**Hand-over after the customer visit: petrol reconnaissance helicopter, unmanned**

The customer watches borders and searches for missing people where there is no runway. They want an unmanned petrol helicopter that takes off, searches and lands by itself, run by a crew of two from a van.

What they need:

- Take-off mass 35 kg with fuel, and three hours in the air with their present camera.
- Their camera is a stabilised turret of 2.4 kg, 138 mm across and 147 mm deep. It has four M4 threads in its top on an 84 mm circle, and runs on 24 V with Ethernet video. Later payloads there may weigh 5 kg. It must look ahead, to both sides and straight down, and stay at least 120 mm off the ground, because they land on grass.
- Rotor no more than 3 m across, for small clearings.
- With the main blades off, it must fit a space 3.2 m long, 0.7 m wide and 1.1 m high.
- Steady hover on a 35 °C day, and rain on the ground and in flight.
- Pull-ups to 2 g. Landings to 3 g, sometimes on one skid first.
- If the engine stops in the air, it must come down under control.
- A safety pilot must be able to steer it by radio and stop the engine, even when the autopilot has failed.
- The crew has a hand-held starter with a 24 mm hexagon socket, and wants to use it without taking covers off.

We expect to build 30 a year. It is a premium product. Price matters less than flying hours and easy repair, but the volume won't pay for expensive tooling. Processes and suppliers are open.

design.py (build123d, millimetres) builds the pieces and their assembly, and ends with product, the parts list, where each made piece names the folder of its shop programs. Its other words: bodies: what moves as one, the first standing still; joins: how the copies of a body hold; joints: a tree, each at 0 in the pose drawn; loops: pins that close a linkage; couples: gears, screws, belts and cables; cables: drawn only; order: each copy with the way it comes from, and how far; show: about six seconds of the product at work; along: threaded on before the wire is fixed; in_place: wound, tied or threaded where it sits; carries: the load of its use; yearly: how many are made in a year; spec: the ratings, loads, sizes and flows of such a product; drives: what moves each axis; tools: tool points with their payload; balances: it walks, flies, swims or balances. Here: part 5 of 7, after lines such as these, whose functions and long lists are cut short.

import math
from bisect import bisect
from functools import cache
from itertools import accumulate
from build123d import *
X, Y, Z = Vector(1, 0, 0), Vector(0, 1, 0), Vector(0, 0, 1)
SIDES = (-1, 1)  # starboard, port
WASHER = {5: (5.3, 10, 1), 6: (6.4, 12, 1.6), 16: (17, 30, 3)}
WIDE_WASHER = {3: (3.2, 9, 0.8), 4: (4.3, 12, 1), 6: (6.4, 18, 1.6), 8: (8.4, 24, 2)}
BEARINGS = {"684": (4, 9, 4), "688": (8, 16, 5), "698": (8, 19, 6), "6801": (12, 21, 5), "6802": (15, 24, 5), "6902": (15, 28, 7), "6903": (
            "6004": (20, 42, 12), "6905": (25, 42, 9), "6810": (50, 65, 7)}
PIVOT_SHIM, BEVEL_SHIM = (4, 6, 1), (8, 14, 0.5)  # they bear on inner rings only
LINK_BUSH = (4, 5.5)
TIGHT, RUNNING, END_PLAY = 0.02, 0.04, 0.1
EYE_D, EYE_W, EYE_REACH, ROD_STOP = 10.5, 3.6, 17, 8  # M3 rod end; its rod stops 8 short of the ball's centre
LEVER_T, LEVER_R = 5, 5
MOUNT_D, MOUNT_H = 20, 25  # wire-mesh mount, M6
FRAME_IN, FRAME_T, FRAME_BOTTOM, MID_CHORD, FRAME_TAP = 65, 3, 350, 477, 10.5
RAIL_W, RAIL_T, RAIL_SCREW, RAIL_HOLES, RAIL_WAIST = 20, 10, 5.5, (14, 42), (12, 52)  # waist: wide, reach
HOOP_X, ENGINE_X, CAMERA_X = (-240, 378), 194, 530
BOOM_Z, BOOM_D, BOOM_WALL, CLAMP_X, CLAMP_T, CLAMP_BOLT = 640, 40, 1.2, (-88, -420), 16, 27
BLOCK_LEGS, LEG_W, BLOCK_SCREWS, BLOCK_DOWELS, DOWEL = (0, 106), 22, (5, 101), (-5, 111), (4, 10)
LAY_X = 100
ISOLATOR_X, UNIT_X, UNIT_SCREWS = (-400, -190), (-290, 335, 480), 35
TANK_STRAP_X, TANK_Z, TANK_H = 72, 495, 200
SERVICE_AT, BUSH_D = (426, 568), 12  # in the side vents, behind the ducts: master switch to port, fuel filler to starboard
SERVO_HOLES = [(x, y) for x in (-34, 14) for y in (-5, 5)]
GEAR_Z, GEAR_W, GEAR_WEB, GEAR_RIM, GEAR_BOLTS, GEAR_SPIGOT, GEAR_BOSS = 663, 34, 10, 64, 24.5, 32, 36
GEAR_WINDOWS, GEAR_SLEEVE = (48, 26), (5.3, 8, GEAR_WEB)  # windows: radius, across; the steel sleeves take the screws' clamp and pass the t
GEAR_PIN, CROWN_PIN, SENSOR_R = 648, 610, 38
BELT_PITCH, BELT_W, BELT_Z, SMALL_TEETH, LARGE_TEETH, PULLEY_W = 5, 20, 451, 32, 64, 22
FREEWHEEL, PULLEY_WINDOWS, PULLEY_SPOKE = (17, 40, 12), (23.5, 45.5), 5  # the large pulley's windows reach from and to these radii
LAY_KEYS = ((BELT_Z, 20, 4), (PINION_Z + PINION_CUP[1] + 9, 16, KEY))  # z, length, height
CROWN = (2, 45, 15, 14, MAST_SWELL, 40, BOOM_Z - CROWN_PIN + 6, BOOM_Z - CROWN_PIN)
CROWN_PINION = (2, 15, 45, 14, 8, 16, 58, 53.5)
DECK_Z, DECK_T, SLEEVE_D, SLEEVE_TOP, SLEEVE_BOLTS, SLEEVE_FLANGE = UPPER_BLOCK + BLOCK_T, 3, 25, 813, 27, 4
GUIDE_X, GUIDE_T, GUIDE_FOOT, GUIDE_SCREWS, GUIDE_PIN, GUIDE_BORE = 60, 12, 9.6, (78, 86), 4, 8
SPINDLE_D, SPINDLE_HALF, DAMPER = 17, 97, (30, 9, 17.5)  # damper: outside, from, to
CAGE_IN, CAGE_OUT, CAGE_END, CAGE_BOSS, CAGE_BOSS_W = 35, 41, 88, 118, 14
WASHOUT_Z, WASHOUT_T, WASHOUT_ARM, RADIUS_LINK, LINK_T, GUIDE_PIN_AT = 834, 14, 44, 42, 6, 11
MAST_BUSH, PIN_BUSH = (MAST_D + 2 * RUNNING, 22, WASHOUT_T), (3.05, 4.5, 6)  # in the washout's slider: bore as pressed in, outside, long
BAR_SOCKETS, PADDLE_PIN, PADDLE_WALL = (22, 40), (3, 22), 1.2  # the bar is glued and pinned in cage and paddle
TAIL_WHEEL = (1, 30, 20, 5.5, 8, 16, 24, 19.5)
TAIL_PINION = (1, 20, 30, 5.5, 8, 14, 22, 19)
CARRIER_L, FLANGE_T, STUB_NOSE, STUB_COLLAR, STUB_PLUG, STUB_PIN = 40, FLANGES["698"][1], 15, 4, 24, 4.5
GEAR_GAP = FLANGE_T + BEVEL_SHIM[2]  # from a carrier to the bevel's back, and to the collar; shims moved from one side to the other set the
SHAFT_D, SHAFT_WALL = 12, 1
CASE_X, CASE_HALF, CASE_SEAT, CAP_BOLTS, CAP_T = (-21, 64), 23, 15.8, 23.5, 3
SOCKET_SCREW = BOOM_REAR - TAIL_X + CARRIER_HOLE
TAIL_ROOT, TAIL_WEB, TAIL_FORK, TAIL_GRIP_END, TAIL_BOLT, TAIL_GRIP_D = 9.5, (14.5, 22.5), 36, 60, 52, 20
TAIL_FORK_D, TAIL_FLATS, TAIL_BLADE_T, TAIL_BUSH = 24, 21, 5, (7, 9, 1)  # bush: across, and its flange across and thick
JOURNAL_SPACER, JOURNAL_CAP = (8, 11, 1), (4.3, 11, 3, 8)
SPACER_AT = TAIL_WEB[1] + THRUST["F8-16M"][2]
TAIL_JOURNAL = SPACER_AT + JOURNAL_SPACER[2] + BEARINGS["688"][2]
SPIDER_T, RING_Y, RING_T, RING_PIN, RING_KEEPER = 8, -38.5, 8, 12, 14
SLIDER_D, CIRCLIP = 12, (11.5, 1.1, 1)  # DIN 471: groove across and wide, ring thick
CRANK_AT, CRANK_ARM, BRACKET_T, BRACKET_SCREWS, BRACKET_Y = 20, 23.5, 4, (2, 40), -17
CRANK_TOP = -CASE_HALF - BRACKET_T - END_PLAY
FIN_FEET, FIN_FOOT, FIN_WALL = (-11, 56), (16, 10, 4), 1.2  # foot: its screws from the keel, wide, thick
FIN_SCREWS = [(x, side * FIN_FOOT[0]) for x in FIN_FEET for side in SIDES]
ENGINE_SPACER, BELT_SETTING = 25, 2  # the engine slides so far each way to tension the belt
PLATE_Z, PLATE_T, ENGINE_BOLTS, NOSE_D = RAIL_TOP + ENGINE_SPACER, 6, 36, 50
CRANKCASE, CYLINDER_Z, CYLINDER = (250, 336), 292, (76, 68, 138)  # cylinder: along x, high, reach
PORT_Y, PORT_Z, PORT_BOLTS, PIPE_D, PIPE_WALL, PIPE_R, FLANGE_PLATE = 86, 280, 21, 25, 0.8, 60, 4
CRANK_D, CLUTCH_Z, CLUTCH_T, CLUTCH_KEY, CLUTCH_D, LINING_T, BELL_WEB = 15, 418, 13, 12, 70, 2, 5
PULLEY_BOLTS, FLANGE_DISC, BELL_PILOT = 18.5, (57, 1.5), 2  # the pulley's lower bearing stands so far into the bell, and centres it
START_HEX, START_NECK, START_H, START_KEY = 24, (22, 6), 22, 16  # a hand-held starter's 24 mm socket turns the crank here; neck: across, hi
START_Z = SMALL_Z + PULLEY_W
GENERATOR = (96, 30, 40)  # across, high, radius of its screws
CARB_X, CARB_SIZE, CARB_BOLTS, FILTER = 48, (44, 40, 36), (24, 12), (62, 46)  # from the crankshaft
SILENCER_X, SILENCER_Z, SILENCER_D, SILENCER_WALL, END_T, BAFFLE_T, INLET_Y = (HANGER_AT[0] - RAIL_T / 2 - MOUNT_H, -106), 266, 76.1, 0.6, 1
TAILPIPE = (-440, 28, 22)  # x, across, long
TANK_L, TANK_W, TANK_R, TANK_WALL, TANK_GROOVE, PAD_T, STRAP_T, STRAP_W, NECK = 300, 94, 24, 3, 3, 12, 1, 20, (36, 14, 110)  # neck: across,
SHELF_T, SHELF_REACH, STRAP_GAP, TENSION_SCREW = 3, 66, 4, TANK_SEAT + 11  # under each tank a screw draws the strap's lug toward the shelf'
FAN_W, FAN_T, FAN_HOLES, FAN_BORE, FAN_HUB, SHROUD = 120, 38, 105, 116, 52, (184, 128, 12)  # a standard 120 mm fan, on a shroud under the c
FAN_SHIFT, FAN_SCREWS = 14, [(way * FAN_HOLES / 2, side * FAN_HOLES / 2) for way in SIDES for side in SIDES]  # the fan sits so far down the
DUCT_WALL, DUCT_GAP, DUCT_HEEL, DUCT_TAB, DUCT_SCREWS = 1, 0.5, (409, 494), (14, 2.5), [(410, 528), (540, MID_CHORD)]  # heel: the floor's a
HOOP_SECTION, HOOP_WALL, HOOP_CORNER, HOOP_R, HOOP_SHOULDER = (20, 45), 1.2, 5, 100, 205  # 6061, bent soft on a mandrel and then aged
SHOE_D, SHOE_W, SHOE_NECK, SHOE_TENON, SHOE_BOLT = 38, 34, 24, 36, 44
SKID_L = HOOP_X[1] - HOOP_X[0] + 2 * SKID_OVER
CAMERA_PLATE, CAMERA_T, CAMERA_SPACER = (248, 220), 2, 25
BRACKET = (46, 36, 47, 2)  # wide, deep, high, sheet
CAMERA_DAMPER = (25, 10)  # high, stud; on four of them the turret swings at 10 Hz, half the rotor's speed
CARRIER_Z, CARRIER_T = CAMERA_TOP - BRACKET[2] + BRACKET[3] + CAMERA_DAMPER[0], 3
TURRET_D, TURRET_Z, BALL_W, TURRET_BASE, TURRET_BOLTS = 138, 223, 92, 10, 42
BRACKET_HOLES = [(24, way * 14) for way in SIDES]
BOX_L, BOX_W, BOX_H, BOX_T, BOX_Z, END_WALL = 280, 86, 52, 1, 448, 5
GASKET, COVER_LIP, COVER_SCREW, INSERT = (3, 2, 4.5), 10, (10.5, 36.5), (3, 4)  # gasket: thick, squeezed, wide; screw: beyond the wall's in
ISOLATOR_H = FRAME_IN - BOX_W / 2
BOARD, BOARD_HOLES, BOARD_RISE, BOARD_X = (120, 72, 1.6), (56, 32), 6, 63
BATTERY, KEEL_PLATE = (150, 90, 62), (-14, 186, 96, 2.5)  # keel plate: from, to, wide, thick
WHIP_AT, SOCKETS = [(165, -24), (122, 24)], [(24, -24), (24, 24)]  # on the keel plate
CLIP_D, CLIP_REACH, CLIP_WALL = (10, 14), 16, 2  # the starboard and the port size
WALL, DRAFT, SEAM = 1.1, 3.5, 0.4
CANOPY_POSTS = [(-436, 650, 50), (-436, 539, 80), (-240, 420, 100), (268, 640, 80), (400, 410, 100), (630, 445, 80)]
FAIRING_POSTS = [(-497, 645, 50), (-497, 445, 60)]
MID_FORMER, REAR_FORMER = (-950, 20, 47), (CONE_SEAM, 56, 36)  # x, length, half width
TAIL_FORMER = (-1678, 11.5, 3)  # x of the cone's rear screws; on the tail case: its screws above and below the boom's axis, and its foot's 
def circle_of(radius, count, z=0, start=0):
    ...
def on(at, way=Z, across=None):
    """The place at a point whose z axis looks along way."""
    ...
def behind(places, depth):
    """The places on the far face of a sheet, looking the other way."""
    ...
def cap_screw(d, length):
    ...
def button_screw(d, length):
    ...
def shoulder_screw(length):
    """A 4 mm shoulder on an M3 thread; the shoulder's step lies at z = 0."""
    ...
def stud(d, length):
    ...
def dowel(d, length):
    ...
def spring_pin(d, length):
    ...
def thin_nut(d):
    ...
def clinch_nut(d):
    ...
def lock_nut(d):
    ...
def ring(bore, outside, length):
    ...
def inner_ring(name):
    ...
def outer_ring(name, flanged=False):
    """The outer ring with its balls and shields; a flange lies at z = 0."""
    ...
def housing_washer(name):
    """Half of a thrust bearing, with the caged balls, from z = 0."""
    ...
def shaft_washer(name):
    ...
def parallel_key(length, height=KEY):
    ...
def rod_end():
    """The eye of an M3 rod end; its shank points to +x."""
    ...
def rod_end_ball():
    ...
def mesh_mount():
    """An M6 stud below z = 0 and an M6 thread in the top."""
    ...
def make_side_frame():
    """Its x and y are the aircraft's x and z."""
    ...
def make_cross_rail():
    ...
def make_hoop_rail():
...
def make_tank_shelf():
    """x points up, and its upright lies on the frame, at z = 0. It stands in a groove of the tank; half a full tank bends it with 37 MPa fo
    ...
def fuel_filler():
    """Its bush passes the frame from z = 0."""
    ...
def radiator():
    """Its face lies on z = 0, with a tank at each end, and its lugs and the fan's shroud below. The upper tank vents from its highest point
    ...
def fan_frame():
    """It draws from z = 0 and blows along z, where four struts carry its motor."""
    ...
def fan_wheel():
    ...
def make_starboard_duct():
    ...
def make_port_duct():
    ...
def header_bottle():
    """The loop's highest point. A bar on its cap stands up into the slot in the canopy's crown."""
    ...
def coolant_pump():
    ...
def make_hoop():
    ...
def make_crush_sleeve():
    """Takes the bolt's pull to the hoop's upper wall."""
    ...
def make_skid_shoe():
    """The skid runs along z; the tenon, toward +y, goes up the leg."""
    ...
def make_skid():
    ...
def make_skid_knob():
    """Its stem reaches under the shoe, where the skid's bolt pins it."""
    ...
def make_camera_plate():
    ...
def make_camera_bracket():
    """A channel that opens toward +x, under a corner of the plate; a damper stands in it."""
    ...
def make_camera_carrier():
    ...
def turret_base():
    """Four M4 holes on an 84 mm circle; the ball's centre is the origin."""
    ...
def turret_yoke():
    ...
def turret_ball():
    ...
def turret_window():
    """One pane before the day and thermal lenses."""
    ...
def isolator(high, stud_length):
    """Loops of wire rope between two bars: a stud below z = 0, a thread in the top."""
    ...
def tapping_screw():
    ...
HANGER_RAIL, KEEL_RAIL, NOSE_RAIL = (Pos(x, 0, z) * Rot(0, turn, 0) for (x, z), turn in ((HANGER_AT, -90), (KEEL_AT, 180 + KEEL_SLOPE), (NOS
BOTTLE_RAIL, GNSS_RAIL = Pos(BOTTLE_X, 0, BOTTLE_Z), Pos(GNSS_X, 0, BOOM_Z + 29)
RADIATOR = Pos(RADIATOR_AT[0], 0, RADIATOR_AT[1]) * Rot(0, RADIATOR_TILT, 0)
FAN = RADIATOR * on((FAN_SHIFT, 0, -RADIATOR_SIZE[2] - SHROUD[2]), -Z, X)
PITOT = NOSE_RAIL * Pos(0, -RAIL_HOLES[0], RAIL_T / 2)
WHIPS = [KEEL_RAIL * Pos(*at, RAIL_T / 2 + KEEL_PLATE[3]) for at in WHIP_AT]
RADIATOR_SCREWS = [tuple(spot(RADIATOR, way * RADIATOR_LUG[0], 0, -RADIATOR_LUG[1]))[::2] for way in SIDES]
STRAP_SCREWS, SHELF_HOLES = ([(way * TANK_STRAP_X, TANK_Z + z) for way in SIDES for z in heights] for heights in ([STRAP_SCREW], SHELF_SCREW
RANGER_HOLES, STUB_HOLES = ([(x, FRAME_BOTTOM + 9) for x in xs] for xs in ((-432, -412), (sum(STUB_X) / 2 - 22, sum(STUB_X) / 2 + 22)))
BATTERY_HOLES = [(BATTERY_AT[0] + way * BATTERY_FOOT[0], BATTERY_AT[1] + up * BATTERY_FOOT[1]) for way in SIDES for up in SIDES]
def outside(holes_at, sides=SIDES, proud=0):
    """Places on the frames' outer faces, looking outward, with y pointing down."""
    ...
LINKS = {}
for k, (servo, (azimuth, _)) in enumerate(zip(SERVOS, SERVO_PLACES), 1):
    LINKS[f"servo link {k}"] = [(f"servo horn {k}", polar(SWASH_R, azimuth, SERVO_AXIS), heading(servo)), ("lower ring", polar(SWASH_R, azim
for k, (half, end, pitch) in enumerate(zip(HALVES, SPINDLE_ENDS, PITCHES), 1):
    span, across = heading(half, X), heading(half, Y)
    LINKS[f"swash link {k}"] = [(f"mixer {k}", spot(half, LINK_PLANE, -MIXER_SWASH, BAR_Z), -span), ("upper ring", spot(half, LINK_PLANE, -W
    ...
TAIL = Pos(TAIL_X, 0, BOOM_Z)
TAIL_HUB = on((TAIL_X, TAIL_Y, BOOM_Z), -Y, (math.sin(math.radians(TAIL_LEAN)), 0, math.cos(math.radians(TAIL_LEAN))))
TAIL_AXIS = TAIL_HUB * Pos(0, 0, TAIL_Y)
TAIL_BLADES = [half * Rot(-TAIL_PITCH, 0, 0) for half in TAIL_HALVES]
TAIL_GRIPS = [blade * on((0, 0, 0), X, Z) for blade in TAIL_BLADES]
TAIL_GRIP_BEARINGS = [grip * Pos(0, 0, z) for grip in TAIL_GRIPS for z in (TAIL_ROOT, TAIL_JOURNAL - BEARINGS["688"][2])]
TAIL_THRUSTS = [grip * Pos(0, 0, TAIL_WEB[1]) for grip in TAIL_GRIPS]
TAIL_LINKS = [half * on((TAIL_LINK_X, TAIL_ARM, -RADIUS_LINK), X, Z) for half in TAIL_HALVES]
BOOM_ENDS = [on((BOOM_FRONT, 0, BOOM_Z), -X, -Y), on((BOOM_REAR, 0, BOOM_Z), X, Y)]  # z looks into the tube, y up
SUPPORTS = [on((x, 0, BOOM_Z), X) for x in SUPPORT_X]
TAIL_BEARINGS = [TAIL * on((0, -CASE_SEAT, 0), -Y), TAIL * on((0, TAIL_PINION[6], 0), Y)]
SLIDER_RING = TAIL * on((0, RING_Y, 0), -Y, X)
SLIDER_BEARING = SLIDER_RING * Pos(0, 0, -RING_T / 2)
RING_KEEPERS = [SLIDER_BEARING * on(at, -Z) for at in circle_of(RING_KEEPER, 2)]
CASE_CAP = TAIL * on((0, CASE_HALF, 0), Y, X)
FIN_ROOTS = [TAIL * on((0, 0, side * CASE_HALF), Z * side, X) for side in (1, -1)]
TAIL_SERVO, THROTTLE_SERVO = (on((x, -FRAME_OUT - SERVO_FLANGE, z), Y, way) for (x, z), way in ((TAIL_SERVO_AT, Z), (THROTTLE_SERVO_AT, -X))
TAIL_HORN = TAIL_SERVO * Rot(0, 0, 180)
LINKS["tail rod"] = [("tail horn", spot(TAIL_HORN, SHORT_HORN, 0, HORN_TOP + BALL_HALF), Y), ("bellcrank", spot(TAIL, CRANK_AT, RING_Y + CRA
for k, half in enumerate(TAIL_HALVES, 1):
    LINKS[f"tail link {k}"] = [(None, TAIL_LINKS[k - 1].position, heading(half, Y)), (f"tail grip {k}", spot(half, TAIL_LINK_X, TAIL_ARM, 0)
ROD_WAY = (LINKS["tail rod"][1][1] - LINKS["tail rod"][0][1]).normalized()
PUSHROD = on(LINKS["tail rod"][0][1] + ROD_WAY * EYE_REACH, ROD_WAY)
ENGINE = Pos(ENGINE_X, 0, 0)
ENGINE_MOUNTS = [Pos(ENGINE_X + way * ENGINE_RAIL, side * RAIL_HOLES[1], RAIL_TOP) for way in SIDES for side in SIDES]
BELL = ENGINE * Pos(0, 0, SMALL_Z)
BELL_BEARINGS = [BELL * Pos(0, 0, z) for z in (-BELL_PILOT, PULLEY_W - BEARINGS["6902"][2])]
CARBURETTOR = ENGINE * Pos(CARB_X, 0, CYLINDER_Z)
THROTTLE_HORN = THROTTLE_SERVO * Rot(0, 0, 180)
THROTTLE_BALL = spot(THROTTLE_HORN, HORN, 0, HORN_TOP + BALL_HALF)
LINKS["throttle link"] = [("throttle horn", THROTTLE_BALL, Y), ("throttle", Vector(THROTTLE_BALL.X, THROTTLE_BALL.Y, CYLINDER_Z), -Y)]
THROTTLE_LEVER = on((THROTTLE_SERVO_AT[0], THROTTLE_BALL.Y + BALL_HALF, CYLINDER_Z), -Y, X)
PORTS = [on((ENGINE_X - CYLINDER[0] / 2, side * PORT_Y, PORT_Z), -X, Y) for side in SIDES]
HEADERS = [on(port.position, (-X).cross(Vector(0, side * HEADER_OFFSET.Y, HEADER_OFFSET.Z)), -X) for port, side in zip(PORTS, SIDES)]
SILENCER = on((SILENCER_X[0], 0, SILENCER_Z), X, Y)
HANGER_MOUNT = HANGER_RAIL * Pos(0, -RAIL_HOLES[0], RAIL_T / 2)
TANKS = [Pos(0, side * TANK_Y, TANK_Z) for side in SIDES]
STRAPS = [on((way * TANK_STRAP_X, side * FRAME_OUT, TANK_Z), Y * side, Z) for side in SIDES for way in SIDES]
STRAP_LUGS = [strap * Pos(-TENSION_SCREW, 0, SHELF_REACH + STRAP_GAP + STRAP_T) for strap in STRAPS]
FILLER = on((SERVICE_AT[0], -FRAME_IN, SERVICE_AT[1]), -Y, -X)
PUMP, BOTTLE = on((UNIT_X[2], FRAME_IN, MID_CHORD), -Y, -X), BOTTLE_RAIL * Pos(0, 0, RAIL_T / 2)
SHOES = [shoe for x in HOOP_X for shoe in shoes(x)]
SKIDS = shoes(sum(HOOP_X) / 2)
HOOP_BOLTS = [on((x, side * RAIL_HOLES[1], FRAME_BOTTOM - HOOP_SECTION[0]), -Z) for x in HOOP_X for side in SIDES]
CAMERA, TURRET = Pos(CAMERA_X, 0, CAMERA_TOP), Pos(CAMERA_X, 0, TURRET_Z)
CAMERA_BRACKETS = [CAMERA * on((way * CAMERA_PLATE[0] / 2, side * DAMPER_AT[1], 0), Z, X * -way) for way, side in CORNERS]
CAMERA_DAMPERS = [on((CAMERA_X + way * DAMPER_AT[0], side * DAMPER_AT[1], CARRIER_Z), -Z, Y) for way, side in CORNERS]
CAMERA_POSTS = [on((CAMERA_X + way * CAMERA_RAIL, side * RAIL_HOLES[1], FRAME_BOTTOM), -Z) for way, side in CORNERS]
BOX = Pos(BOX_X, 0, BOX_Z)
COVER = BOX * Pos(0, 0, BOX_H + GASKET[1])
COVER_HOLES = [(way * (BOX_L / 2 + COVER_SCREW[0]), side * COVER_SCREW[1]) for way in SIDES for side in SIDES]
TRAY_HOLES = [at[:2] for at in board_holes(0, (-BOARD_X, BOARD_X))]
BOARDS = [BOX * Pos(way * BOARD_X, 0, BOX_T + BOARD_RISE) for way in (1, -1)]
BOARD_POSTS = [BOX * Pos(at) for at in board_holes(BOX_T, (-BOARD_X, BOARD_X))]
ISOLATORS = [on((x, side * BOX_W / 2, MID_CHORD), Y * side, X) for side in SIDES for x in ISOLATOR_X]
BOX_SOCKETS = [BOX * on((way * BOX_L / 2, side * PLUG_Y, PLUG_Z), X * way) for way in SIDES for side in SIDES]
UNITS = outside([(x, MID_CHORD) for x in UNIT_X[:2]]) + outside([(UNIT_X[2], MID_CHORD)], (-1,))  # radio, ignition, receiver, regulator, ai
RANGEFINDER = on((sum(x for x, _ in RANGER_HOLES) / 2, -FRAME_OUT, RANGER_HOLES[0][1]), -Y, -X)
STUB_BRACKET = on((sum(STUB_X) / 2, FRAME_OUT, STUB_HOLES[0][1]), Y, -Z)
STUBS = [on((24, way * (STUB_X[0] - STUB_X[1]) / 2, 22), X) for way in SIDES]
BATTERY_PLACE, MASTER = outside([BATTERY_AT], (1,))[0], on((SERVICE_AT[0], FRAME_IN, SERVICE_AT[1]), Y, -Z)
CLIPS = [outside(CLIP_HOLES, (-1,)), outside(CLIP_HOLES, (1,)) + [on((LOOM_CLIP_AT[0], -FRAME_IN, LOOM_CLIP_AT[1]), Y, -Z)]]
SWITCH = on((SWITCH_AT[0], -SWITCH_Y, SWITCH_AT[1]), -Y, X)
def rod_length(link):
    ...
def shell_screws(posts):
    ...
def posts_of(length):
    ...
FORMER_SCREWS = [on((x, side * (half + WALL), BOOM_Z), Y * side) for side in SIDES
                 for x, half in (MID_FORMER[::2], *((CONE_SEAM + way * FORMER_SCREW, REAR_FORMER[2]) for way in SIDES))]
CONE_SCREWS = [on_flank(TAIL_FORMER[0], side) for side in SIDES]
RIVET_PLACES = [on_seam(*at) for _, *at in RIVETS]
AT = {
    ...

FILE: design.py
    "Shaft support": SUPPORTS,
    "Support ring": [at * Pos(0, 0, 1) for at in SUPPORTS],
    "Support bearing outer": SUPPORTS,
    "Support bearing inner": SUPPORTS,
    "Shaft sleeve": SUPPORTS,
    "Crown pinion": [on((0, 0, BOOM_Z), -X, -Z)],
    "Tail wheel": [TAIL * on((0, 0, 0), X, Y)],
    "Bevel shim": [end * Pos(0, 0, z) for z in (-GEAR_GAP, CARRIER_L + FLANGE_T) for end in BOOM_ENDS],
    "Bevel pin": [end * on((0, -8, -GEAR_GAP - STUB_PIN), Y) for end in BOOM_ENDS],
    "Tail case": [TAIL],
    "Case screw": [TAIL * on((SOCKET_SCREW, side * CASE_HALF, 0), Y * side) for side in SIDES],
    "Case cap": [CASE_CAP],
    "Cap screw": [CASE_CAP * Pos(at) for at in circle_of(CAP_BOLTS, 4, CAP_T, 45)],
    "Tail bearing outer": TAIL_BEARINGS,
    "Tail bearing inner": TAIL_BEARINGS,
    "Tail shaft": [TAIL_AXIS],
    "Tail pinion": [TAIL_AXIS * Rot(180, 0, 0)],
    "Pinion pin": [TAIL_AXIS * on((-7, 0, -TAIL_PINION[7]), X)],
    "Tail spacer": [TAIL * on((0, -CASE_SEAT, 0), Y)],
    # Tail rotor and its pitch control
    "Tail hub": [TAIL_HUB * on((0, 0, 0), X, Z)],
    "Tail hub pin": [TAIL_HUB * on((0, -8, 0), Y)],
    "Tail grip bearing inner": TAIL_GRIP_BEARINGS,
    "Tail grip bearing outer": TAIL_GRIP_BEARINGS,
    "Tail thrust outer": TAIL_THRUSTS,
    "Tail thrust inner": TAIL_THRUSTS,
    "Journal spacer": [grip * Pos(0, 0, SPACER_AT) for grip in TAIL_GRIPS],
    "Journal washer": [grip * Pos(0, 0, TAIL_JOURNAL) for grip in TAIL_GRIPS],
    "Journal screw": [grip * Pos(0, 0, TAIL_JOURNAL + JOURNAL_CAP[2]) for grip in TAIL_GRIPS],
    "Tail grip": TAIL_GRIPS,
    "Tail blade": TAIL_BLADES,
    "Tail blade bush": [blade * on((TAIL_BOLT, 0, side * TAIL_FLATS / 2), Z * side) for blade in TAIL_BLADES for side in SIDES],
    "Tail blade bolt": [blade * Pos(TAIL_BOLT, 0, TAIL_FLATS / 2 + TAIL_BUSH[2]) for blade in TAIL_BLADES],
    "Tail blade nut": [blade * on((TAIL_BOLT, 0, -TAIL_FLATS / 2 - TAIL_BUSH[2]), -Z) for blade in TAIL_BLADES],
    "Pitch slider": [TAIL_HUB],
    "Pitch spider": [TAIL_HUB * Pos(0, 0, -RADIUS_LINK)],
    "Slider bearing inner": [SLIDER_BEARING],
    "Slider bearing outer": [SLIDER_BEARING],
    "Slider ring": [SLIDER_RING],
    "Slider clip": [SLIDER_BEARING * Pos(0, 0, -CIRCLIP[2]), TAIL_HUB * Pos(0, 0, SPIDER_T / 2 - RADIUS_LINK)],
    "Ring washer": RING_KEEPERS,
    "Ring screw": [keeper * Pos(0, 0, WIDE_WASHER[3][2]) for keeper in RING_KEEPERS],
    "Ring pin": [TAIL * on((0, RING_Y, -RING_PIN - 1.5), -Z)],
    "Tail link": TAIL_LINKS,
    "Tail link pivot": [link * Pos(0, 0, -LINK_T / 2 - END_PLAY) for link in TAIL_LINKS],
    "Tail link stud": [link * on((RADIUS_LINK - ROD_STOP, 0, 0), X) for link in TAIL_LINKS],
    "Crank bracket": [TAIL * Pos(0, 0, -CASE_HALF - BRACKET_T)],
    "Bracket screw": [TAIL * on((x, BRACKET_Y, -CASE_HALF - BRACKET_T), -Z) for x in BRACKET_SCREWS],
    "Bellcrank": [TAIL * Pos(CRANK_AT, RING_Y, CRANK_TOP - LEVER_T)],
    "Crank pivot": [TAIL * on((CRANK_AT, RING_Y, -CASE_HALF - BRACKET_T), -Z)],
    "Pushrod": [PUSHROD],
    "Pushrod stud": [on(LINKS["tail rod"][k][1] + way * ROD_STOP, -way) for k, way in enumerate((ROD_WAY, -ROD_WAY))],
    "Tail servo": [TAIL_SERVO],
    "Tail horn": [TAIL_HORN],
    "Tail servo screw": [TAIL_SERVO * on((x, y, 0), -Z) for x, y in SERVO_HOLES],
    "Upper fin": FIN_ROOTS[:1],
    "Lower fin": FIN_ROOTS[1:],
    "Fin screw": [root * Pos(*at, FIN_FOOT[2]) for root in FIN_ROOTS for at in FIN_SCREWS],
    # Engine, clutch and belt
    "Engine": [ENGINE],
    "Crankshaft": [ENGINE],
    "Generator": [ENGINE * Pos(0, 0, CRANKCASE[0])],
    "Generator rotor": [ENGINE * Pos(0, 0, CRANKCASE[0] - 22)],
    "Generator screw": [ENGINE * on(at, -Z) for at in circle_of(GENERATOR[2], 4, CRANKCASE[0] - 8, 45)],
    "Engine plate": [ENGINE * Pos(0, 0, PLATE_Z)],
    "Engine screw": [ENGINE * Pos(at) for at in circle_of(ENGINE_BOLTS, 4, PLATE_Z + PLATE_T, 45)],
    "Engine spacer": ENGINE_MOUNTS,
    "Mount washer": [mount * Pos(0, 0, ENGINE_SPACER + PLATE_T) for mount in ENGINE_MOUNTS],
    "Mount screw": [mount * Pos(0, 0, ENGINE_SPACER + PLATE_T + WIDE_WASHER[6][2]) for mount in ENGINE_MOUNTS],
    "Clutch key": [ENGINE * on((CRANK_D / 2 - 3, 0, CLUTCH_Z + CLUTCH_T / 2), X, Z)],
    "Clutch": [ENGINE * Pos(0, 0, CLUTCH_Z)],
    "Clutch spacer": [ENGINE * Pos(0, 0, CLUTCH_Z + CLUTCH_T)],
    "Bearing spacer": [BELL_BEARINGS[0] * Pos(0, 0, BEARINGS["6902"][2])],
    "Bell bearing inner": BELL_BEARINGS,
    "Start key": [ENGINE * on((CRANK_D / 2 - 3, 0, START_Z + START_H / 2), X, Z)],
    "Start coupling": [ENGINE * Pos(0, 0, START_Z)],
    "Crank washer": [ENGINE * Pos(0, 0, START_Z + START_H)],
    "Crank screw": [ENGINE * Pos(0, 0, START_Z + START_H + WIDE_WASHER[6][2])],
    "Bell bearing outer": BELL_BEARINGS,
    "Clutch bell": [BELL],
    "Clutch lining": [ENGINE * Pos(0, 0, CLUTCH_Z - 0.5)],
    "Small pulley": [BELL],
    "Pulley flange": [BELL * Pos(0, 0, PULLEY_W)],
    "Pulley screw": [BELL * Pos(at) for at in circle_of(PULLEY_BOLTS, 4, PULLEY_W + FLANGE_DISC[1], 45)],
    "Belt": [Pos(LAY_X, 0, BELT_Z)],
    "Carburettor": [CARBURETTOR],
    "Throttle lever": [THROTTLE_LEVER],
    "Carburettor screw": [CARBURETTOR * on((6, side * CARB_BOLTS[0], side * CARB_BOLTS[1]), X) for side in SIDES],
    "Air filter": [CARBURETTOR * on((CARB_SIZE[0], 0, 0), X)],
    "Throttle servo": [THROTTLE_SERVO],
    "Throttle horn": [THROTTLE_HORN],
    "Throttle servo screw": [THROTTLE_SERVO * on((x, y, 0), -Z) for x, y in SERVO_HOLES],
    "Throttle rod": [on(THROTTLE_BALL - Z * ROD_STOP)],
    # Exhaust
    "Header": HEADERS,
    "Exhaust flange": PORTS,
    "Exhaust screw": [port * Pos(way * PORT_BOLTS, 0, FLANGE_PLATE) for port in PORTS for way in SIDES],
    "Silencer tube": [SILENCER],
    "Silencer front": [SILENCER * Pos(0, 0, SILENCER_X[1] - SILENCER_X[0])],
    "Silencer back": [SILENCER * Pos(0, 0, -END_T)],
    "Baffle": [SILENCER * Pos(0, 0, TAILPIPE[0] - SILENCER_X[0] + 26)],
    "Tailpipe": [on((TAILPIPE[0], 0, SILENCER_Z - SILENCER_D / 2 + 6), -Z)],
    "Hanger mount": [HANGER_MOUNT],
    "Hanger screw": [HANGER_MOUNT * Pos(0, 0, MOUNT_H + END_T)],
    # Fuel and cooling
    "Tank": TANKS,
    "Tank stopper": [tank * Pos(NECK[2], 0, TANK_H / 2 + NECK[1]) for tank in TANKS],
    "Tank pad": [strap * Rot(0, 0, 90) for strap in STRAPS],
    "Tank strap": STRAPS,
    "Strap screw": outside(STRAP_SCREWS, proud=STRAP_T),
    "Tank shelf": STRAPS,
    "Shelf screw": outside(SHELF_HOLES, proud=SHELF_T),
    "Tension washer": STRAP_LUGS,
    "Tension screw": [lug * Pos(0, 0, WIDE_WASHER[4][2]) for lug in STRAP_LUGS],
    "Tension nut": behind(STRAP_LUGS, STRAP_T + STRAP_GAP + SHELF_T),
    "Fuel filler": [FILLER],
    "Filler nut": [FILLER * Pos(0, 0, FRAME_T)],
    "Radiator": [RADIATOR],
    "Radiator screw": outside(RADIATOR_SCREWS),
    "Fan": [FAN],
    "Fan wheel": [FAN],
    "Fan screw": [FAN * Pos(*at, FAN_T) for at in FAN_SCREWS],
    "Starboard duct": [Pos()],
    "Port duct": [Pos()],
    "Duct screw": outside(DUCT_SCREWS, proud=DUCT_TAB[1]),
    "Header bottle": [BOTTLE],
    "Coolant pump": [PUMP],
    "Pump screw": [PUMP * Pos(way * UNIT_SCREWS, 0, 2) for way in SIDES],
    # Landing gear
    "Hoop": [Pos(x, 0, 0) for x in HOOP_X],
    "Crush sleeve": [at * Rot(180, 0, 0) for at in HOOP_BOLTS],
    "Hoop washer": HOOP_BOLTS,
    "Hoop bolt": [at * Pos(0, 0, WIDE_WASHER[6][2]) for at in HOOP_BOLTS],
    "Skid shoe": SHOES,
    "Shoe bolt": [shoe * on((HOOP_SECTION[0] / 2, SHOE_BOLT, 0), X) for shoe in SHOES],
    "Shoe nut": [shoe * on((-HOOP_SECTION[0] / 2, SHOE_BOLT, 0), -X) for shoe in SHOES],
    "Skid": SKIDS,
    "Skid bolt": [shoe * on((SHOE_D / 2, 0, 0), X) for shoe in SHOES],
    "Skid nut": [shoe * on((-SHOE_D / 2, 0, 0), -X) for shoe in SHOES],
    "Skid knob": [skid * on((0, 0, way * SKID_L / 2), Z * way, X) for skid in SKIDS for way in SIDES],
    # Camera
    "Camera plate": [CAMERA],
    "Camera spacer": CAMERA_POSTS,
    "Camera bolt": [post * Pos(0, 0, CAMERA_SPACER + CAMERA_T) for post in CAMERA_POSTS],
    "Camera bracket": CAMERA_BRACKETS,
    "Bracket nut": behind([bracket * Pos(*at) for bracket in CAMERA_BRACKETS for at in BRACKET_HOLES], BRACKET[3]),
    "Camera screw": [bracket * Pos(x, y, CAMERA_T) for bracket in CAMERA_BRACKETS for x, y in BRACKET_HOLES],
    "Camera damper": CAMERA_DAMPERS,
    "Damper nut": behind(CAMERA_DAMPERS, CARRIER_T),
    "Damper screw": [damper * Pos(0, 0, CAMERA_DAMPER[0] + BRACKET[3]) for damper in CAMERA_DAMPERS],
    "Camera carrier": [Pos(CAMERA_X, 0, CARRIER_Z)],
    "Turret base": [TURRET],
    "Turret yoke": [TURRET],
    "Turret ball": [TURRET],
    "Turret window": [TURRET * on((TURRET_D / 2 - 14.5, 0, 0), X, Y)],
    "Turret screw": [Pos(CAMERA_X, 0, CARRIER_Z) * Pos(at) for at in circle_of(TURRET_BOLTS, 4, CARRIER_T)],
    # Avionics and supply
    "Avionics tray": [BOX * Rot(0, 0, -90)],
    "Floor nut": [BOX * on((*at, 0), -Z) for at in TRAY_HOLES],
    "Wall nut": behind(ISOLATORS, BOX_T),
    "Breather": [BOX * Pos(0, 0, BOX_T)],
    "End wall": [BOX * on((way * BOX_L / 2, 0, 0), X * way, Y * way) for way in SIDES],
    "Cover insert": [COVER * Pos(*at) for at in COVER_HOLES],
    "Cover gasket": [COVER * Pos(0, 0, -GASKET[0])],
    "Avionics cover": [COVER * Rot(0, 0, -90)],
    "Cover screw": [COVER * Pos(*at, BOX_T) for at in COVER_HOLES],
    "Box socket": BOX_SOCKETS,
    "Socket nut": [at * Pos(0, 0, END_WALL) for at in BOX_SOCKETS],
    "Loom plug": BOX_SOCKETS,
    "Board post": BOARD_POSTS,
    "Power board": BOARDS[:1],
    "Flight board": BOARDS[1:],
    "Board screw": [post * Pos(0, 0, BOARD_RISE + BOARD[2]) for post in BOARD_POSTS],
    "Isolator": ISOLATORS,
    "Isolator screw": [at * Pos(0, 0, ISOLATOR_H + FRAME_T) for at in ISOLATORS],
    "Radio modem": UNITS[:1],
    "Ignition box": UNITS[1:2],
    "Receiver": UNITS[2:3],
    "Regulator": UNITS[3:4],
    "Air data unit": UNITS[4:],
    "Unit screw": [unit * Pos(way * UNIT_SCREWS, 0, 2) for unit in UNITS for way in SIDES],
    "Battery": [BATTERY_PLACE],
    "Battery screw": outside(BATTERY_HOLES, (1,), 3),
    "Master switch": [MASTER],
    "Master nut": [MASTER * Pos(0, 0, FRAME_T)],
    "Small clip": CLIPS[0],
    "Large clip": CLIPS[1],
    "Clip screw": [clip * Pos(0, 0, CLIP_WALL - 0.5) for clips in CLIPS for clip in clips],
    "Rangefinder": [RANGEFINDER],
    "Ranger screw": outside(RANGER_HOLES, (-1,), 3),
    "Satellite antenna": [GNSS_RAIL * Pos(0, -RAIL_HOLES[0], RAIL_T / 2)],
    "Speed sensor": [Pos(SENSOR_R, 0, DECK_Z + DECK_T)],
    "Keel plate": [KEEL_RAIL * Pos(0, 0, RAIL_T / 2)],
    "Keel nut": [KEEL_RAIL * on((*at, RAIL_T / 2), -Z) for at in WHIP_AT + SOCKETS],
    "Keel screw": [KEEL_RAIL * Pos(0, side * RAIL_HOLES[1], RAIL_T / 2 + KEEL_PLATE[3]) for side in SIDES],
    "Ground socket": [KEEL_RAIL * Pos(*at, RAIL_T / 2 + KEEL_PLATE[3]) for at in SOCKETS],
    "Whip antenna": WHIPS,
    "Stub bracket": [STUB_BRACKET],
    "Stub nut": behind([STUB_BRACKET * stub for stub in STUBS], 3),
    "Stub screw": outside(STUB_HOLES, (1,), 3),
    "Video antenna": [STUB_BRACKET * STUBS[0]],
    "Data antenna": [STUB_BRACKET * STUBS[1]],
    "Pitot tube": [PITOT],
    "Mid former": [on((MID_FORMER[0], 0, BOOM_Z), X, Y)],
    "Rear former": [on((REAR_FORMER[0], 0, BOOM_Z), X, Y)],
    "Tail former": [TAIL],
    "Tail former screw": [TAIL * on((CASE_X[0] - TAIL_FORMER[2], 0, side * TAIL_FORMER[1]), -X) for side in SIDES],
    "Magnetometer": [Pos(MID_FORMER[0], 0, BOOM_Z + 27)],
    # Shell
    "Starboard canopy": [Pos()],
    "Port canopy": [Pos()],
    "Starboard fairing": [Pos()],
    "Port fairing": [Pos()],
    "Starboard cone": [Pos()],
    "Port cone": [Pos()],
    "Fairing crown strip": [Pos()],
    "Fairing keel strip": [Pos()],
    "Rear crown strip": [Pos()],
    "Middle crown strip": [Pos()],
    "Front crown strip": [Pos()],
    "Nose strip": [Pos()],
    "Seam rivet": RIVET_PLACES,
    "Short post": posts_of(50),
    "Middle post": posts_of(60),
    "Long post": posts_of(80),
    "Flank post": posts_of(100),
    "Shell screw": shell_screws(CANOPY_POSTS + FAIRING_POSTS),
    "Former screw": FORMER_SCREWS + [at * Pos(0, 0, 0.1) for at in CONE_SCREWS],  # the skin forms a little thick at the tail
    "Kill switch": [SWITCH],
    "Switch boot": [SWITCH * Pos(0, 0, WALL)],
}

if __name__ == "__main__":
    assembly = Compound(children=[
        *[at * make_side_frame() for at in AT["Side frame"]],  # Side frame
        *[at * clinch_nut(4) for at in AT["Starboard nut"]],  # Starboard nut
        *[at * clinch_nut(4) for at in AT["Port nut"]],  # Port nut
        *[at * make_lower_block() for at in AT["Lower block"]],  # Lower block
        *[at * make_upper_block() for at in AT["Upper block"]],  # Upper block
        *[at * make_cross_rail() for at in AT["Cross rail"]],  # Cross rail
        *[at * make_hoop_rail() for at in AT["Hoop rail"]],  # Hoop rail
        *[at * make_boom_saddle() for at in AT["Boom saddle"]],  # Boom saddle
        *[at * dowel(*DOWEL) for at in AT["Frame dowel"]],  # Frame dowel
        *[at * button_screw(4, 12) for at in AT["Frame screw"]],  # Frame screw
        *[at * make_mast_brace() for at in AT["Mast brace"]],  # Mast brace
        *[at * make_sloping_brace() for at in AT["Sloping brace"]],  # Sloping brace
        *[at * make_floor_brace() for at in AT["Floor brace"]],  # Floor brace
        *[at * button_screw(4, 10) for at in AT["Brace screw"]],  # Brace screw
        *[at * button_screw(6, 10) for at in AT["Floor screw"]],  # Floor screw
        *[at * outer_ring("6004") for at in AT["Mast bearing outer"]],  # Mast bearing outer
        *[at * inner_ring("6004") for at in AT["Mast bearing inner"]],  # Mast bearing inner
        *[at * outer_ring("6905") for at in AT["Upper mast bearing outer"]],  # Upper mast bearing outer
        *[at * inner_ring("6905") for at in AT["Upper mast bearing inner"]],  # Upper mast bearing inner
        *[at * housing_washer("51104") for at in AT["Mast thrust outer"]],  # Mast thrust outer
        *[at * shaft_washer("51104") for at in AT["Mast thrust inner"]],  # Mast thrust inner
        *[at * make_mast() for at in AT["Mast"]],  # Mast
        *[at * ring(*WASHER[16]) for at in AT["Mast washer"]],  # Mast washer
        *[at * cap_screw(16, 20) for at in AT["Mast bolt"]],  # Mast bolt
        *[at * make_mast_collar() for at in AT["Mast collar"]],  # Mast collar
        *[at * stud(5, 6) for at in AT["Collar screw"]],  # Collar screw
        *[at * make_gear_hub() for at in AT["Gear hub"]],  # Gear hub
        *[at * make_main_gear() for at in AT["Main gear"]],  # Main gear
        *[at * ring(*GEAR_SLEEVE) for at in AT["Gear sleeve"]],  # Gear sleeve
        *[at * ring(*WASHER[5]) for at in AT["Gear washer"]],  # Gear washer
        *[at * cap_screw(5, 20) for at in AT["Gear screw"]],  # Gear screw
        *[at * tapping_screw() for at in AT["Speed target"]],  # Speed target
        *[at * spring_pin(6, GEAR_BOSS) for at in AT["Gear pin"]],  # Gear pin
        *[at * bevel_gear(CROWN, 5, (0, 1, 0)) for at in AT["Crown wheel"]],  # Crown wheel
        *[at * spring_pin(5, CROWN[5]) for at in AT["Crown pin"]],  # Crown pin
        *[at * outer_ring("6003") for at in AT["Layshaft bearing outer"]],  # Layshaft bearing outer
        *[at * inner_ring("6003") for at in AT["Layshaft bearing inner"]],  # Layshaft bearing inner

        *[at * make_layshaft() for at in AT["Layshaft"]],  # Layshaft
        *[at * parallel_key(*LAY_KEYS[0][1:]) for at in AT["Freewheel key"]],  # Freewheel key
        *[at * parallel_key(*LAY_KEYS[1][1:]) for at in AT["Pinion key"]],  # Pinion key
        *[at * make_pinion() for at in AT["Pinion"]],  # Pinion
        *[at * make_layshaft_spacer() for at in AT["Layshaft spacer"]],  # Layshaft spacer
        *[at * freewheel_inner() for at in AT["Freewheel inner"]],  # Freewheel inner
        *[at * ring(25.1, *FREEWHEEL[1:]) for at in AT["Freewheel outer"]],  # Freewheel outer
        *[at * make_large_pulley() for at in AT["Large pulley"]],  # Large pulley
        *[at * ring(*WIDE_WASHER[8]) for at in AT["Layshaft washer"]],  # Layshaft washer
        *[at * cap_screw(8, 16) for at in AT["Layshaft screw"]],  # Layshaft screw
        *[at * make_servo_deck() for at in AT["Servo deck"]],  # Servo deck
        *[at * clinch_nut(4) for at in AT["Deck nut"]],  # Deck nut
        *[at * make_swash_sleeve() for at in AT["Swash sleeve"]],  # Swash sleeve
        *[at * cap_screw(4, 16) for at in AT["Sleeve screw"]],  # Sleeve screw
        *[at * make_swash_guide() for at in AT["Swash guide"]],  # Swash guide
        *[at * cap_screw(3, 12) for at in AT["Guide screw"]],  # Guide screw
        *[at * servo_case() for at in AT["Swash servo"]],  # Swash servo
        *[at * servo_horn() for at in AT["Swash horn"]],  # Swash horn
        *[at * make_servo_post() for at in AT["Servo post"]],  # Servo post
        *[at * cap_screw(3, 8) for at in AT["Servo screw"]],  # Servo screw
        *[at * button_screw(4, 30) for at in AT["Post screw"]],  # Post screw
        *[at * swash_ball() for at in AT["Swash ball"]],  # Swash ball
        *[at * swash_socket() for at in AT["Swash socket"]],  # Swash socket
        *[at * make_lower_ring() for at in AT["Lower ring"]],  # Lower ring
        *[at * dowel(GUIDE_PIN, 40) for at in AT["Guide pin"]],  # Guide pin
        *[at * guide_ball() for at in AT["Guide ball"]],  # Guide ball
        *[at * inner_ring("6810") for at in AT["Swash bearing inner"]],  # Swash bearing inner
        *[at * outer_ring("6810") for at in AT["Swash bearing outer"]],  # Swash bearing outer
        *[at * make_upper_ring() for at in AT["Upper ring"]],  # Upper ring
        *[at * retaining_ring() for at in AT["Swash clip"]],  # Swash clip
        *[at * ring(*WIDE_WASHER[3]) for at in AT["Keeper washer"]],  # Keeper washer
        *[at * button_screw(3, 6) for at in AT["Keeper screw"]],  # Keeper screw
        *[at * make_washout_slider() for at in AT["Washout slider"]],  # Washout slider
        *[at * ring(*MAST_BUSH) for at in AT["Mast bush"]],  # Mast bush
        *[at * ring(*PIN_BUSH) for at in AT["Pin bush"]],  # Pin bush
        *[at * make_washout_arm() for at in AT["Washout arm"]],  # Washout arm
        *[at * cap_screw(4, 16) for at in AT["Washout pivot"]],  # Washout pivot
        *[at * outer_ring("684", True) for at in AT["Pivot bearing outer"]],  # Pivot bearing outer
        *[at * inner_ring("684") for at in AT["Pivot bearing inner"]],  # Pivot bearing inner
        *[at * ring(*PIVOT_SHIM) for at in AT["Pivot shim"]],  # Pivot shim
        *[at * make_radius_link() for at in AT["Radius link"]],  # Radius link
        *[at * ring(*LINK_BUSH, LINK_T) for at in AT["Link bush"]],  # Link bush
        *[at * shoulder_screw(6) for at in AT["Radius pivot"]],  # Radius pivot
        *[at * stud(3, 16) for at in AT["Radius stud"]],  # Radius stud
        *[at * make_seesaw() for at in AT["Seesaw"]],  # Seesaw
        *[at * cap_screw(4, 10) for at in AT["Seesaw pivot"]],  # Seesaw pivot
        *[at * make_mixing_lever() for at in AT["Mixing lever"]],  # Mixing lever
        *[at * cap_screw(4, 16) for at in AT["Mixer pivot"]],  # Mixer pivot
        *[at * make_bar_cage() for at in AT["Bar cage"]],  # Bar cage
        *[at * make_cage_pin() for at in AT["Cage pin"]],  # Cage pin
        *[at * make_stabiliser_bar() for at in AT["Stabiliser bar"]],  # Stabiliser bar
        *[at * spring_pin(3, CAGE_BOSS_W) for at in AT["Bar pin"]],  # Bar pin
        *[at * make_paddle() for at in AT["Paddle"]],  # Paddle
        *[at * spring_pin(*PADDLE_PIN) for at in AT["Paddle pin"]],  # Paddle pin
        *[at * make_rotor_hub() for at in AT["Rotor hub"]],  # Rotor hub
        *[at * cap_screw(5, 40) for at in AT["Hub bolt"]],  # Hub bolt
        *[at * lock_nut(5) for at in AT["Hub nut"]],  # Hub nut
        *[at * dowel(3, 36) for at in AT["Washout pin"]],  # Washout pin
        *[at * teeter_bolt() for at in AT["Teeter pin"]],  # Teeter pin
        *[at * teeter_bush() for at in AT["Teeter bush"]],  # Teeter bush
        *[at * ring(*WASHER[6]) for at in AT["Teeter washer"]],  # Teeter washer
        *[at * lock_nut(6) for at in AT["Teeter nut"]],  # Teeter nut
        *[at * ring(SPINDLE_D, DAMPER[0], DAMPER[2] - DAMPER[1]) for at in AT["Damper"]],  # Damper
        *[at * make_head_button() for at in AT["Head button"]],  # Head button
        *[at * cap_screw(5, 12) for at in AT["Button screw"]],  # Button screw
        *[at * make_spindle() for at in AT["Spindle"]],  # Spindle
        *[at * make_spindle_spacer() for at in AT["Spindle spacer"]],  # Spindle spacer
        *[at * inner_ring("6903") for at in AT["Grip bearing inner"]],  # Grip bearing inner
        *[at * outer_ring("6903") for at in AT["Grip bearing outer"]],  # Grip bearing outer
        *[at * housing_washer("51103") for at in AT["Grip thrust outer"]],  # Grip thrust outer
        *[at * shaft_washer("51103") for at in AT["Grip thrust inner"]],  # Grip thrust inner
        *[at * make_spindle_washer() for at in AT["Spindle washer"]],  # Spindle washer
        *[at * cap_screw(8, 20) for at in AT["Spindle screw"]],  # Spindle screw
        *[at * make_blade_grip() for at in AT["Blade grip"]],  # Blade grip
        *[at * make_grip_spacer() for at in AT["Grip spacer"]],  # Grip spacer
        *[at * make_pitch_arm() for at in AT["Pitch arm"]],  # Pitch arm
        *[at * button_screw(3, 12) for at in AT["Arm screw"]],  # Arm screw
        *[at * main_blade() for at in AT["Main blade"]],  # Main blade
        *[at * make_blade_bush() for at in AT["Blade bush"]],  # Blade bush
        *[at * cap_screw(6, 55) for at in AT["Blade bolt"]],  # Blade bolt
        *[at * lock_nut(6) for at in AT["Blade nut"]],  # Blade nut
        *[at * rod_end() for at in AT["Rod end"]],  # Rod end
        *[at * rod_end_ball() for at in AT["Rod end ball"]],  # Rod end ball
        *[at * button_screw(3, 14) for at in AT["Ball screw"]],  # Ball screw
        *[at * stud(3, rod_length("servo link 1")) for at in AT["Servo rod"]],  # Servo rod
        *[at * stud(3, rod_length("swash link 1")) for at in AT["Swash rod"]],  # Swash rod
        *[at * stud(3, rod_length("pitch link 1")) for at in AT["Pitch rod"]],  # Pitch rod
        *[at * stud(3, rod_length("cage link 1")) for at in AT["Cage rod"]],  # Cage rod
        *[at * make_boom_tube() for at in AT["Boom tube"]],  # Boom tube
        *[at * make_boom_cap() for at in AT["Boom cap"]],  # Boom cap
        *[at * cap_screw(5, 30) for at in AT["Clamp screw"]],  # Clamp screw
        *[at * cap_screw(4, 16) for at in AT["Boom screw"]],  # Boom screw
        *[at * make_bearing_carrier() for at in AT["Bearing carrier"]],  # Bearing carrier
        *[at * outer_ring("698", True) for at in AT["Carrier bearing outer"]],  # Carrier bearing outer
        *[at * inner_ring("698") for at in AT["Carrier bearing inner"]],  # Carrier bearing inner
        *[at * make_stub_shaft() for at in AT["Stub shaft"]],  # Stub shaft
        *[at * make_drive_tube() for at in AT["Drive tube"]],  # Drive tube
        *[at * make_drive_coupling() for at in AT["Drive coupling"]],  # Drive coupling
        *[at * spring_pin(3, 16) for at in AT["Coupling pin"]],  # Coupling pin
        *[at * spring_pin(3, SHAFT_D) for at in AT["Tube pin"]],  # Tube pin
        *[at * make_shaft_support() for at in AT["Shaft support"]],  # Shaft support
        *[at * o_ring(34, 2) for at in AT["Support ring"]],  # Support ring
        *[at * outer_ring("6802") for at in AT["Support bearing outer"]],  # Support bearing outer
        *[at * inner_ring("6802") for at in AT["Support bearing inner"]],  # Support bearing inner
        *[at * make_shaft_sleeve() for at in AT["Shaft sleeve"]],  # Shaft sleeve
        *[at * bevel_gear(CROWN_PINION, 3) for at in AT["Crown pinion"]],  # Crown pinion
        *[at * bevel_gear(TAIL_WHEEL, 3, (0, 1, 0)) for at in AT["Tail wheel"]],  # Tail wheel
        *[at * ring(*BEVEL_SHIM) for at in AT["Bevel shim"]],  # Bevel shim
        *[at * spring_pin(3, 16) for at in AT["Bevel pin"]],  # Bevel pin
        *[at * make_tail_case() for at in AT["Tail case"]],  # Tail case
        *[at * button_screw(4, 12) for at in AT["Case screw"]],  # Case screw
        *[at * make_case_cap() for at in AT["Case cap"]],  # Case cap
        *[at * button_screw(3, 8) for at in AT["Cap screw"]],  # Cap screw
        *[at * outer_ring("698") for at in AT["Tail bearing outer"]],  # Tail bearing outer
        *[at * inner_ring("698") for at in AT["Tail bearing inner"]],  # Tail bearing inner
        *[at * make_tail_shaft() for at in AT["Tail shaft"]],  # Tail shaft
        *[at * bevel_gear(TAIL_PINION, 2.5) for at in AT["Tail pinion"]],  # Tail pinion
        *[at * spring_pin(2.5, 14) for at in AT["Pinion pin"]],  # Pinion pin
        *[at * make_tail_spacer() for at in AT["Tail spacer"]],  # Tail spacer
        *[at * make_tail_hub() for at in AT["Tail hub"]],  # Tail hub
        *[at * spring_pin(3, 16) for at in AT["Tail hub pin"]],  # Tail hub pin
        *[at * inner_ring("688") for at in AT["Tail grip bearing inner"]],  # Tail grip bearing inner
        *[at * outer_ring("688") for at in AT["Tail grip bearing outer"]],  # Tail grip bearing outer
        *[at * housing_washer("F8-16M") for at in AT["Tail thrust outer"]],  # Tail thrust outer
        *[at * shaft_washer("F8-16M") for at in AT["Tail thrust inner"]],  # Tail thrust inner
        *[at * ring(*JOURNAL_SPACER) for at in AT["Journal spacer"]],  # Journal spacer
        *[at * make_journal_washer() for at in AT["Journal washer"]],  # Journal washer
        *[at * cap_screw(4, 12) for at in AT["Journal screw"]],  # Journal screw
        *[at * make_tail_grip() for at in AT["Tail grip"]],  # Tail grip
        *[at * tail_blade() for at in AT["Tail blade"]],  # Tail blade
        *[at * make_tail_blade_bush() for at in AT["Tail blade bush"]],  # Tail blade bush
        *[at * cap_screw(4, 30) for at in AT["Tail blade bolt"]],  # Tail blade bolt
        *[at * lock_nut(4) for at in AT["Tail blade nut"]],  # Tail blade nut
        *[at * make_pitch_slider() for at in AT["Pitch slider"]],  # Pitch slider
        *[at * make_pitch_spider() for at in AT["Pitch spider"]],  # Pitch spider
        *[at * inner_ring("6801") for at in AT["Slider bearing inner"]],  # Slider bearing inner
        *[at * outer_ring("6801") for at in AT["Slider bearing outer"]],  # Slider bearing outer
        *[at * make_slider_ring() for at in AT["Slider ring"]],  # Slider ring
        *[at * circlip() for at in AT["Slider clip"]],  # Slider clip
        *[at * ring(*WIDE_WASHER[3]) for at in AT["Ring washer"]],  # Ring washer
        *[at * button_screw(3, 6) for at in AT["Ring screw"]],  # Ring screw
        *[at * dowel(3, 18) for at in AT["Ring pin"]],  # Ring pin
        *[at * make_radius_link() for at in AT["Tail link"]],  # Tail link
        *[at * shoulder_screw(6) for at in AT["Tail link pivot"]],  # Tail link pivot
        *[at * stud(3, 16) for at in AT["Tail link stud"]],  # Tail link stud
        *[at * make_crank_bracket() for at in AT["Crank bracket"]],  # Crank bracket
        *[at * button_screw(3, 8) for at in AT["Bracket screw"]],  # Bracket screw
        *[at * make_bellcrank() for at in AT["Bellcrank"]],  # Bellcrank
        *[at * shoulder_screw(5) for at in AT["Crank pivot"]],  # Crank pivot
        *[at * make_pushrod() for at in AT["Pushrod"]],  # Pushrod
        *[at * stud(3, 16) for at in AT["Pushrod stud"]],  # Pushrod stud
        *[at * servo_case() for at in AT["Tail servo"]],  # Tail servo
        *[at * servo_horn() for at in AT["Tail horn"]],  # Tail horn
        *[at * cap_screw(3, 6) for at in AT["Tail servo screw"]],  # Tail servo screw
        *[at * make_upper_fin() for at in AT["Upper fin"]],  # Upper fin
        *[at * make_lower_fin() for at in AT["Lower fin"]],  # Lower fin
        *[at * button_screw(3, 8) for at in AT["Fin screw"]],  # Fin screw
        *[at * engine() for at in AT["Engine"]],  # Engine
        *[at * crankshaft() for at in AT["Crankshaft"]],  # Crankshaft
        *[at * generator_stator() for at in AT["Generator"]],  # Generator
        *[at * ring(CRANK_D, 55, 20) for at in AT["Generator rotor"]],  # Generator rotor
        *[at * cap_screw(5, 16) for at in AT["Generator screw"]],  # Generator screw
        *[at * make_engine_plate() for at in AT["Engine plate"]],  # Engine plate
        *[at * cap_screw(6, 16) for at in AT["Engine screw"]],  # Engine screw
        *[at * ring(6.4, 16, ENGINE_SPACER) for at in AT["Engine spacer"]],  # Engine spacer
        *[at * ring(*WIDE_WASHER[6]) for at in AT["Mount washer"]],  # Mount washer
        *[at * cap_screw(6, 40) for at in AT["Mount screw"]],  # Mount screw
        *[at * parallel_key(CLUTCH_KEY) for at in AT["Clutch key"]],  # Clutch key
        *[at * make_clutch() for at in AT["Clutch"]],  # Clutch
        *[at * make_clutch_spacer() for at in AT["Clutch spacer"]],  # Clutch spacer
        *[at * make_bearing_spacer() for at in AT["Bearing spacer"]],  # Bearing spacer
        *[at * inner_ring("6902") for at in AT["Bell bearing inner"]],  # Bell bearing inner
        *[at * parallel_key(START_KEY) for at in AT["Start key"]],  # Start key
        *[at * make_start_coupling() for at in AT["Start coupling"]],  # Start coupling
        *[at * ring(*WIDE_WASHER[6]) for at in AT["Crank washer"]],  # Crank washer
        *[at * cap_screw(6, 16) for at in AT["Crank screw"]],  # Crank screw
        *[at * outer_ring("6902") for at in AT["Bell bearing outer"]],  # Bell bearing outer
        *[at * make_clutch_bell() for at in AT["Clutch bell"]],  # Clutch bell
        *[at * make_clutch_lining() for at in AT["Clutch lining"]],  # Clutch lining
        *[at * make_small_pulley() for at in AT["Small pulley"]],  # Small pulley
        *[at * make_pulley_flange() for at in AT["Pulley flange"]],  # Pulley flange
        *[at * cap_screw(4, 30) for at in AT["Pulley screw"]],  # Pulley screw
        *[at * toothed_belt() for at in AT["Belt"]],  # Belt
        *[at * carburettor() for at in AT["Carburettor"]],  # Carburettor
        *[at * throttle_lever() for at in AT["Throttle lever"]],  # Throttle lever
        *[at * cap_screw(5, 14) for at in AT["Carburettor screw"]],  # Carburettor screw
        *[at * air_filter() for at in AT["Air filter"]],  # Air filter
        *[at * servo_case() for at in AT["Throttle servo"]],  # Throttle servo
        *[at * servo_horn() for at in AT["Throttle horn"]],  # Throttle horn
        *[at * cap_screw(3, 6) for at in AT["Throttle servo screw"]],  # Throttle servo screw
        *[at * stud(3, rod_length("throttle link")) for at in AT["Throttle rod"]],  # Throttle rod
        *[at * make_header() for at in AT["Header"]],  # Header
        *[at * make_exhaust_flange() for at in AT["Exhaust flange"]],  # Exhaust flange
        *[at * cap_screw(5, 12) for at in AT["Exhaust screw"]],  # Exhaust screw
        *[at * make_silencer_tube() for at in AT["Silencer tube"]],  # Silencer tube
        *[at * make_silencer_front() for at in AT["Silencer front"]],  # Silencer front
        *[at * make_silencer_back() for at in AT["Silencer back"]],  # Silencer back
        *[at * make_baffle() for at in AT["Baffle"]],  # Baffle
        *[at * make_tailpipe() for at in AT["Tailpipe"]],  # Tailpipe
        *[at * mesh_mount() for at in AT["Hanger mount"]],  # Hanger mount
        *[at * cap_screw(6, 10) for at in AT["Hanger screw"]],  # Hanger screw
        *[at * make_tank() for at in AT["Tank"]],  # Tank
        *[at * tank_stopper() for at in AT["Tank stopper"]],  # Tank stopper
        *[at * make_tank_pad() for at in AT["Tank pad"]],  # Tank pad
        *[at * make_tank_strap() for at in AT["Tank strap"]],  # Tank strap
        *[at * button_screw(4, 8) for at in AT["Strap screw"]],  # Strap screw
        *[at * make_tank_shelf() for at in AT["Tank shelf"]],  # Tank shelf
        *[at * button_screw(4, 8) for at in AT["Shelf screw"]],  # Shelf screw
        *[at * ring(*WIDE_WASHER[4]) for at in AT["Tension washer"]],  # Tension washer
        *[at * cap_screw(4, 16) for at in AT["Tension screw"]],  # Tension screw
        *[at * lock_nut(4) for at in AT["Tension nut"]],  # Tension nut
        *[at * fuel_filler() for at in AT["Fuel filler"]],  # Fuel filler
        *[at * thin_nut(BUSH_D) for at in AT["Filler nut"]],  # Filler nut
        *[at * radiator() for at in AT["Radiator"]],  # Radiator
        *[at * cap_screw(4, 12) for at in AT["Radiator screw"]],  # Radiator screw
        *[at * fan_frame() for at in AT["Fan"]],  # Fan
        *[at * fan_wheel() for at in AT["Fan wheel"]],  # Fan wheel
        *[at * cap_screw(4, 45) for at in AT["Fan screw"]],  # Fan screw
        *[at * make_starboard_duct() for at in AT["Starboard duct"]],  # Starboard duct
        *[at * make_port_duct() for at in AT["Port duct"]],  # Port duct
        *[at * button_screw(4, 8) for at in AT["Duct screw"]],  # Duct screw
        *[at * header_bottle() for at in AT["Header bottle"]],  # Header bottle
        *[at * coolant_pump() for at in AT["Coolant pump"]],  # Coolant pump
        *[at * cap_screw(4, 8) for at in AT["Pump screw"]],  # Pump screw
        *[at * make_hoop() for at in AT["Hoop"]],  # Hoop
        *[at * make_crush_sleeve() for at in AT["Crush sleeve"]],  # Crush sleeve
        *[at * ring(*WIDE_WASHER[6]) for at in AT["Hoop washer"]],  # Hoop washer
        *[at * cap_screw(6, 30) for at in AT["Hoop bolt"]],  # Hoop bolt
        *[at * make_skid_shoe() for at in AT["Skid shoe"]],  # Skid shoe
        *[at * button_screw(5, 30) for at in AT["Shoe bolt"]],  # Shoe bolt
        *[at * lock_nut(5) for at in AT["Shoe nut"]],  # Shoe nut
        *[at * make_skid() for at in AT["Skid"]],  # Skid
        *[at * cap_screw(4, 45) for at in AT["Skid bolt"]],  # Skid bolt
        *[at * lock_nut(4) for at in AT["Skid nut"]],  # Skid nut
        *[at * make_skid_knob() for at in AT["Skid knob"]],  # Skid knob
        *[at * make_camera_plate() for at in AT["Camera plate"]],  # Camera plate
        *[at * ring(6.4, 12, CAMERA_SPACER) for at in AT["Camera spacer"]],  # Camera spacer
        *[at * cap_screw(6, 35) for at in AT["Camera bolt"]],  # Camera bolt
        *[at * make_camera_bracket() for at in AT["Camera bracket"]],  # Camera bracket
        *[at * clinch_nut(4) for at in AT["Bracket nut"]],  # Bracket nut
        *[at * button_screw(4, 8) for at in AT["Camera screw"]],  # Camera screw
        *[at * isolator(*CAMERA_DAMPER) for at in AT["Camera damper"]],  # Camera damper
        *[at * lock_nut(4) for at in AT["Damper nut"]],  # Damper nut
        *[at * button_screw(4, 8) for at in AT["Damper screw"]],  # Damper screw
        *[at * make_camera_carrier() for at in AT["Camera carrier"]],  # Camera carrier
        *[at * turret_base() for at in AT["Turret base"]],  # Turret base
        *[at * turret_yoke() for at in AT["Turret yoke"]],  # Turret yoke
        *[at * turret_ball() for at in AT["Turret ball"]],  # Turret ball
        *[at * turret_window() for at in AT["Turret window"]],  # Turret window
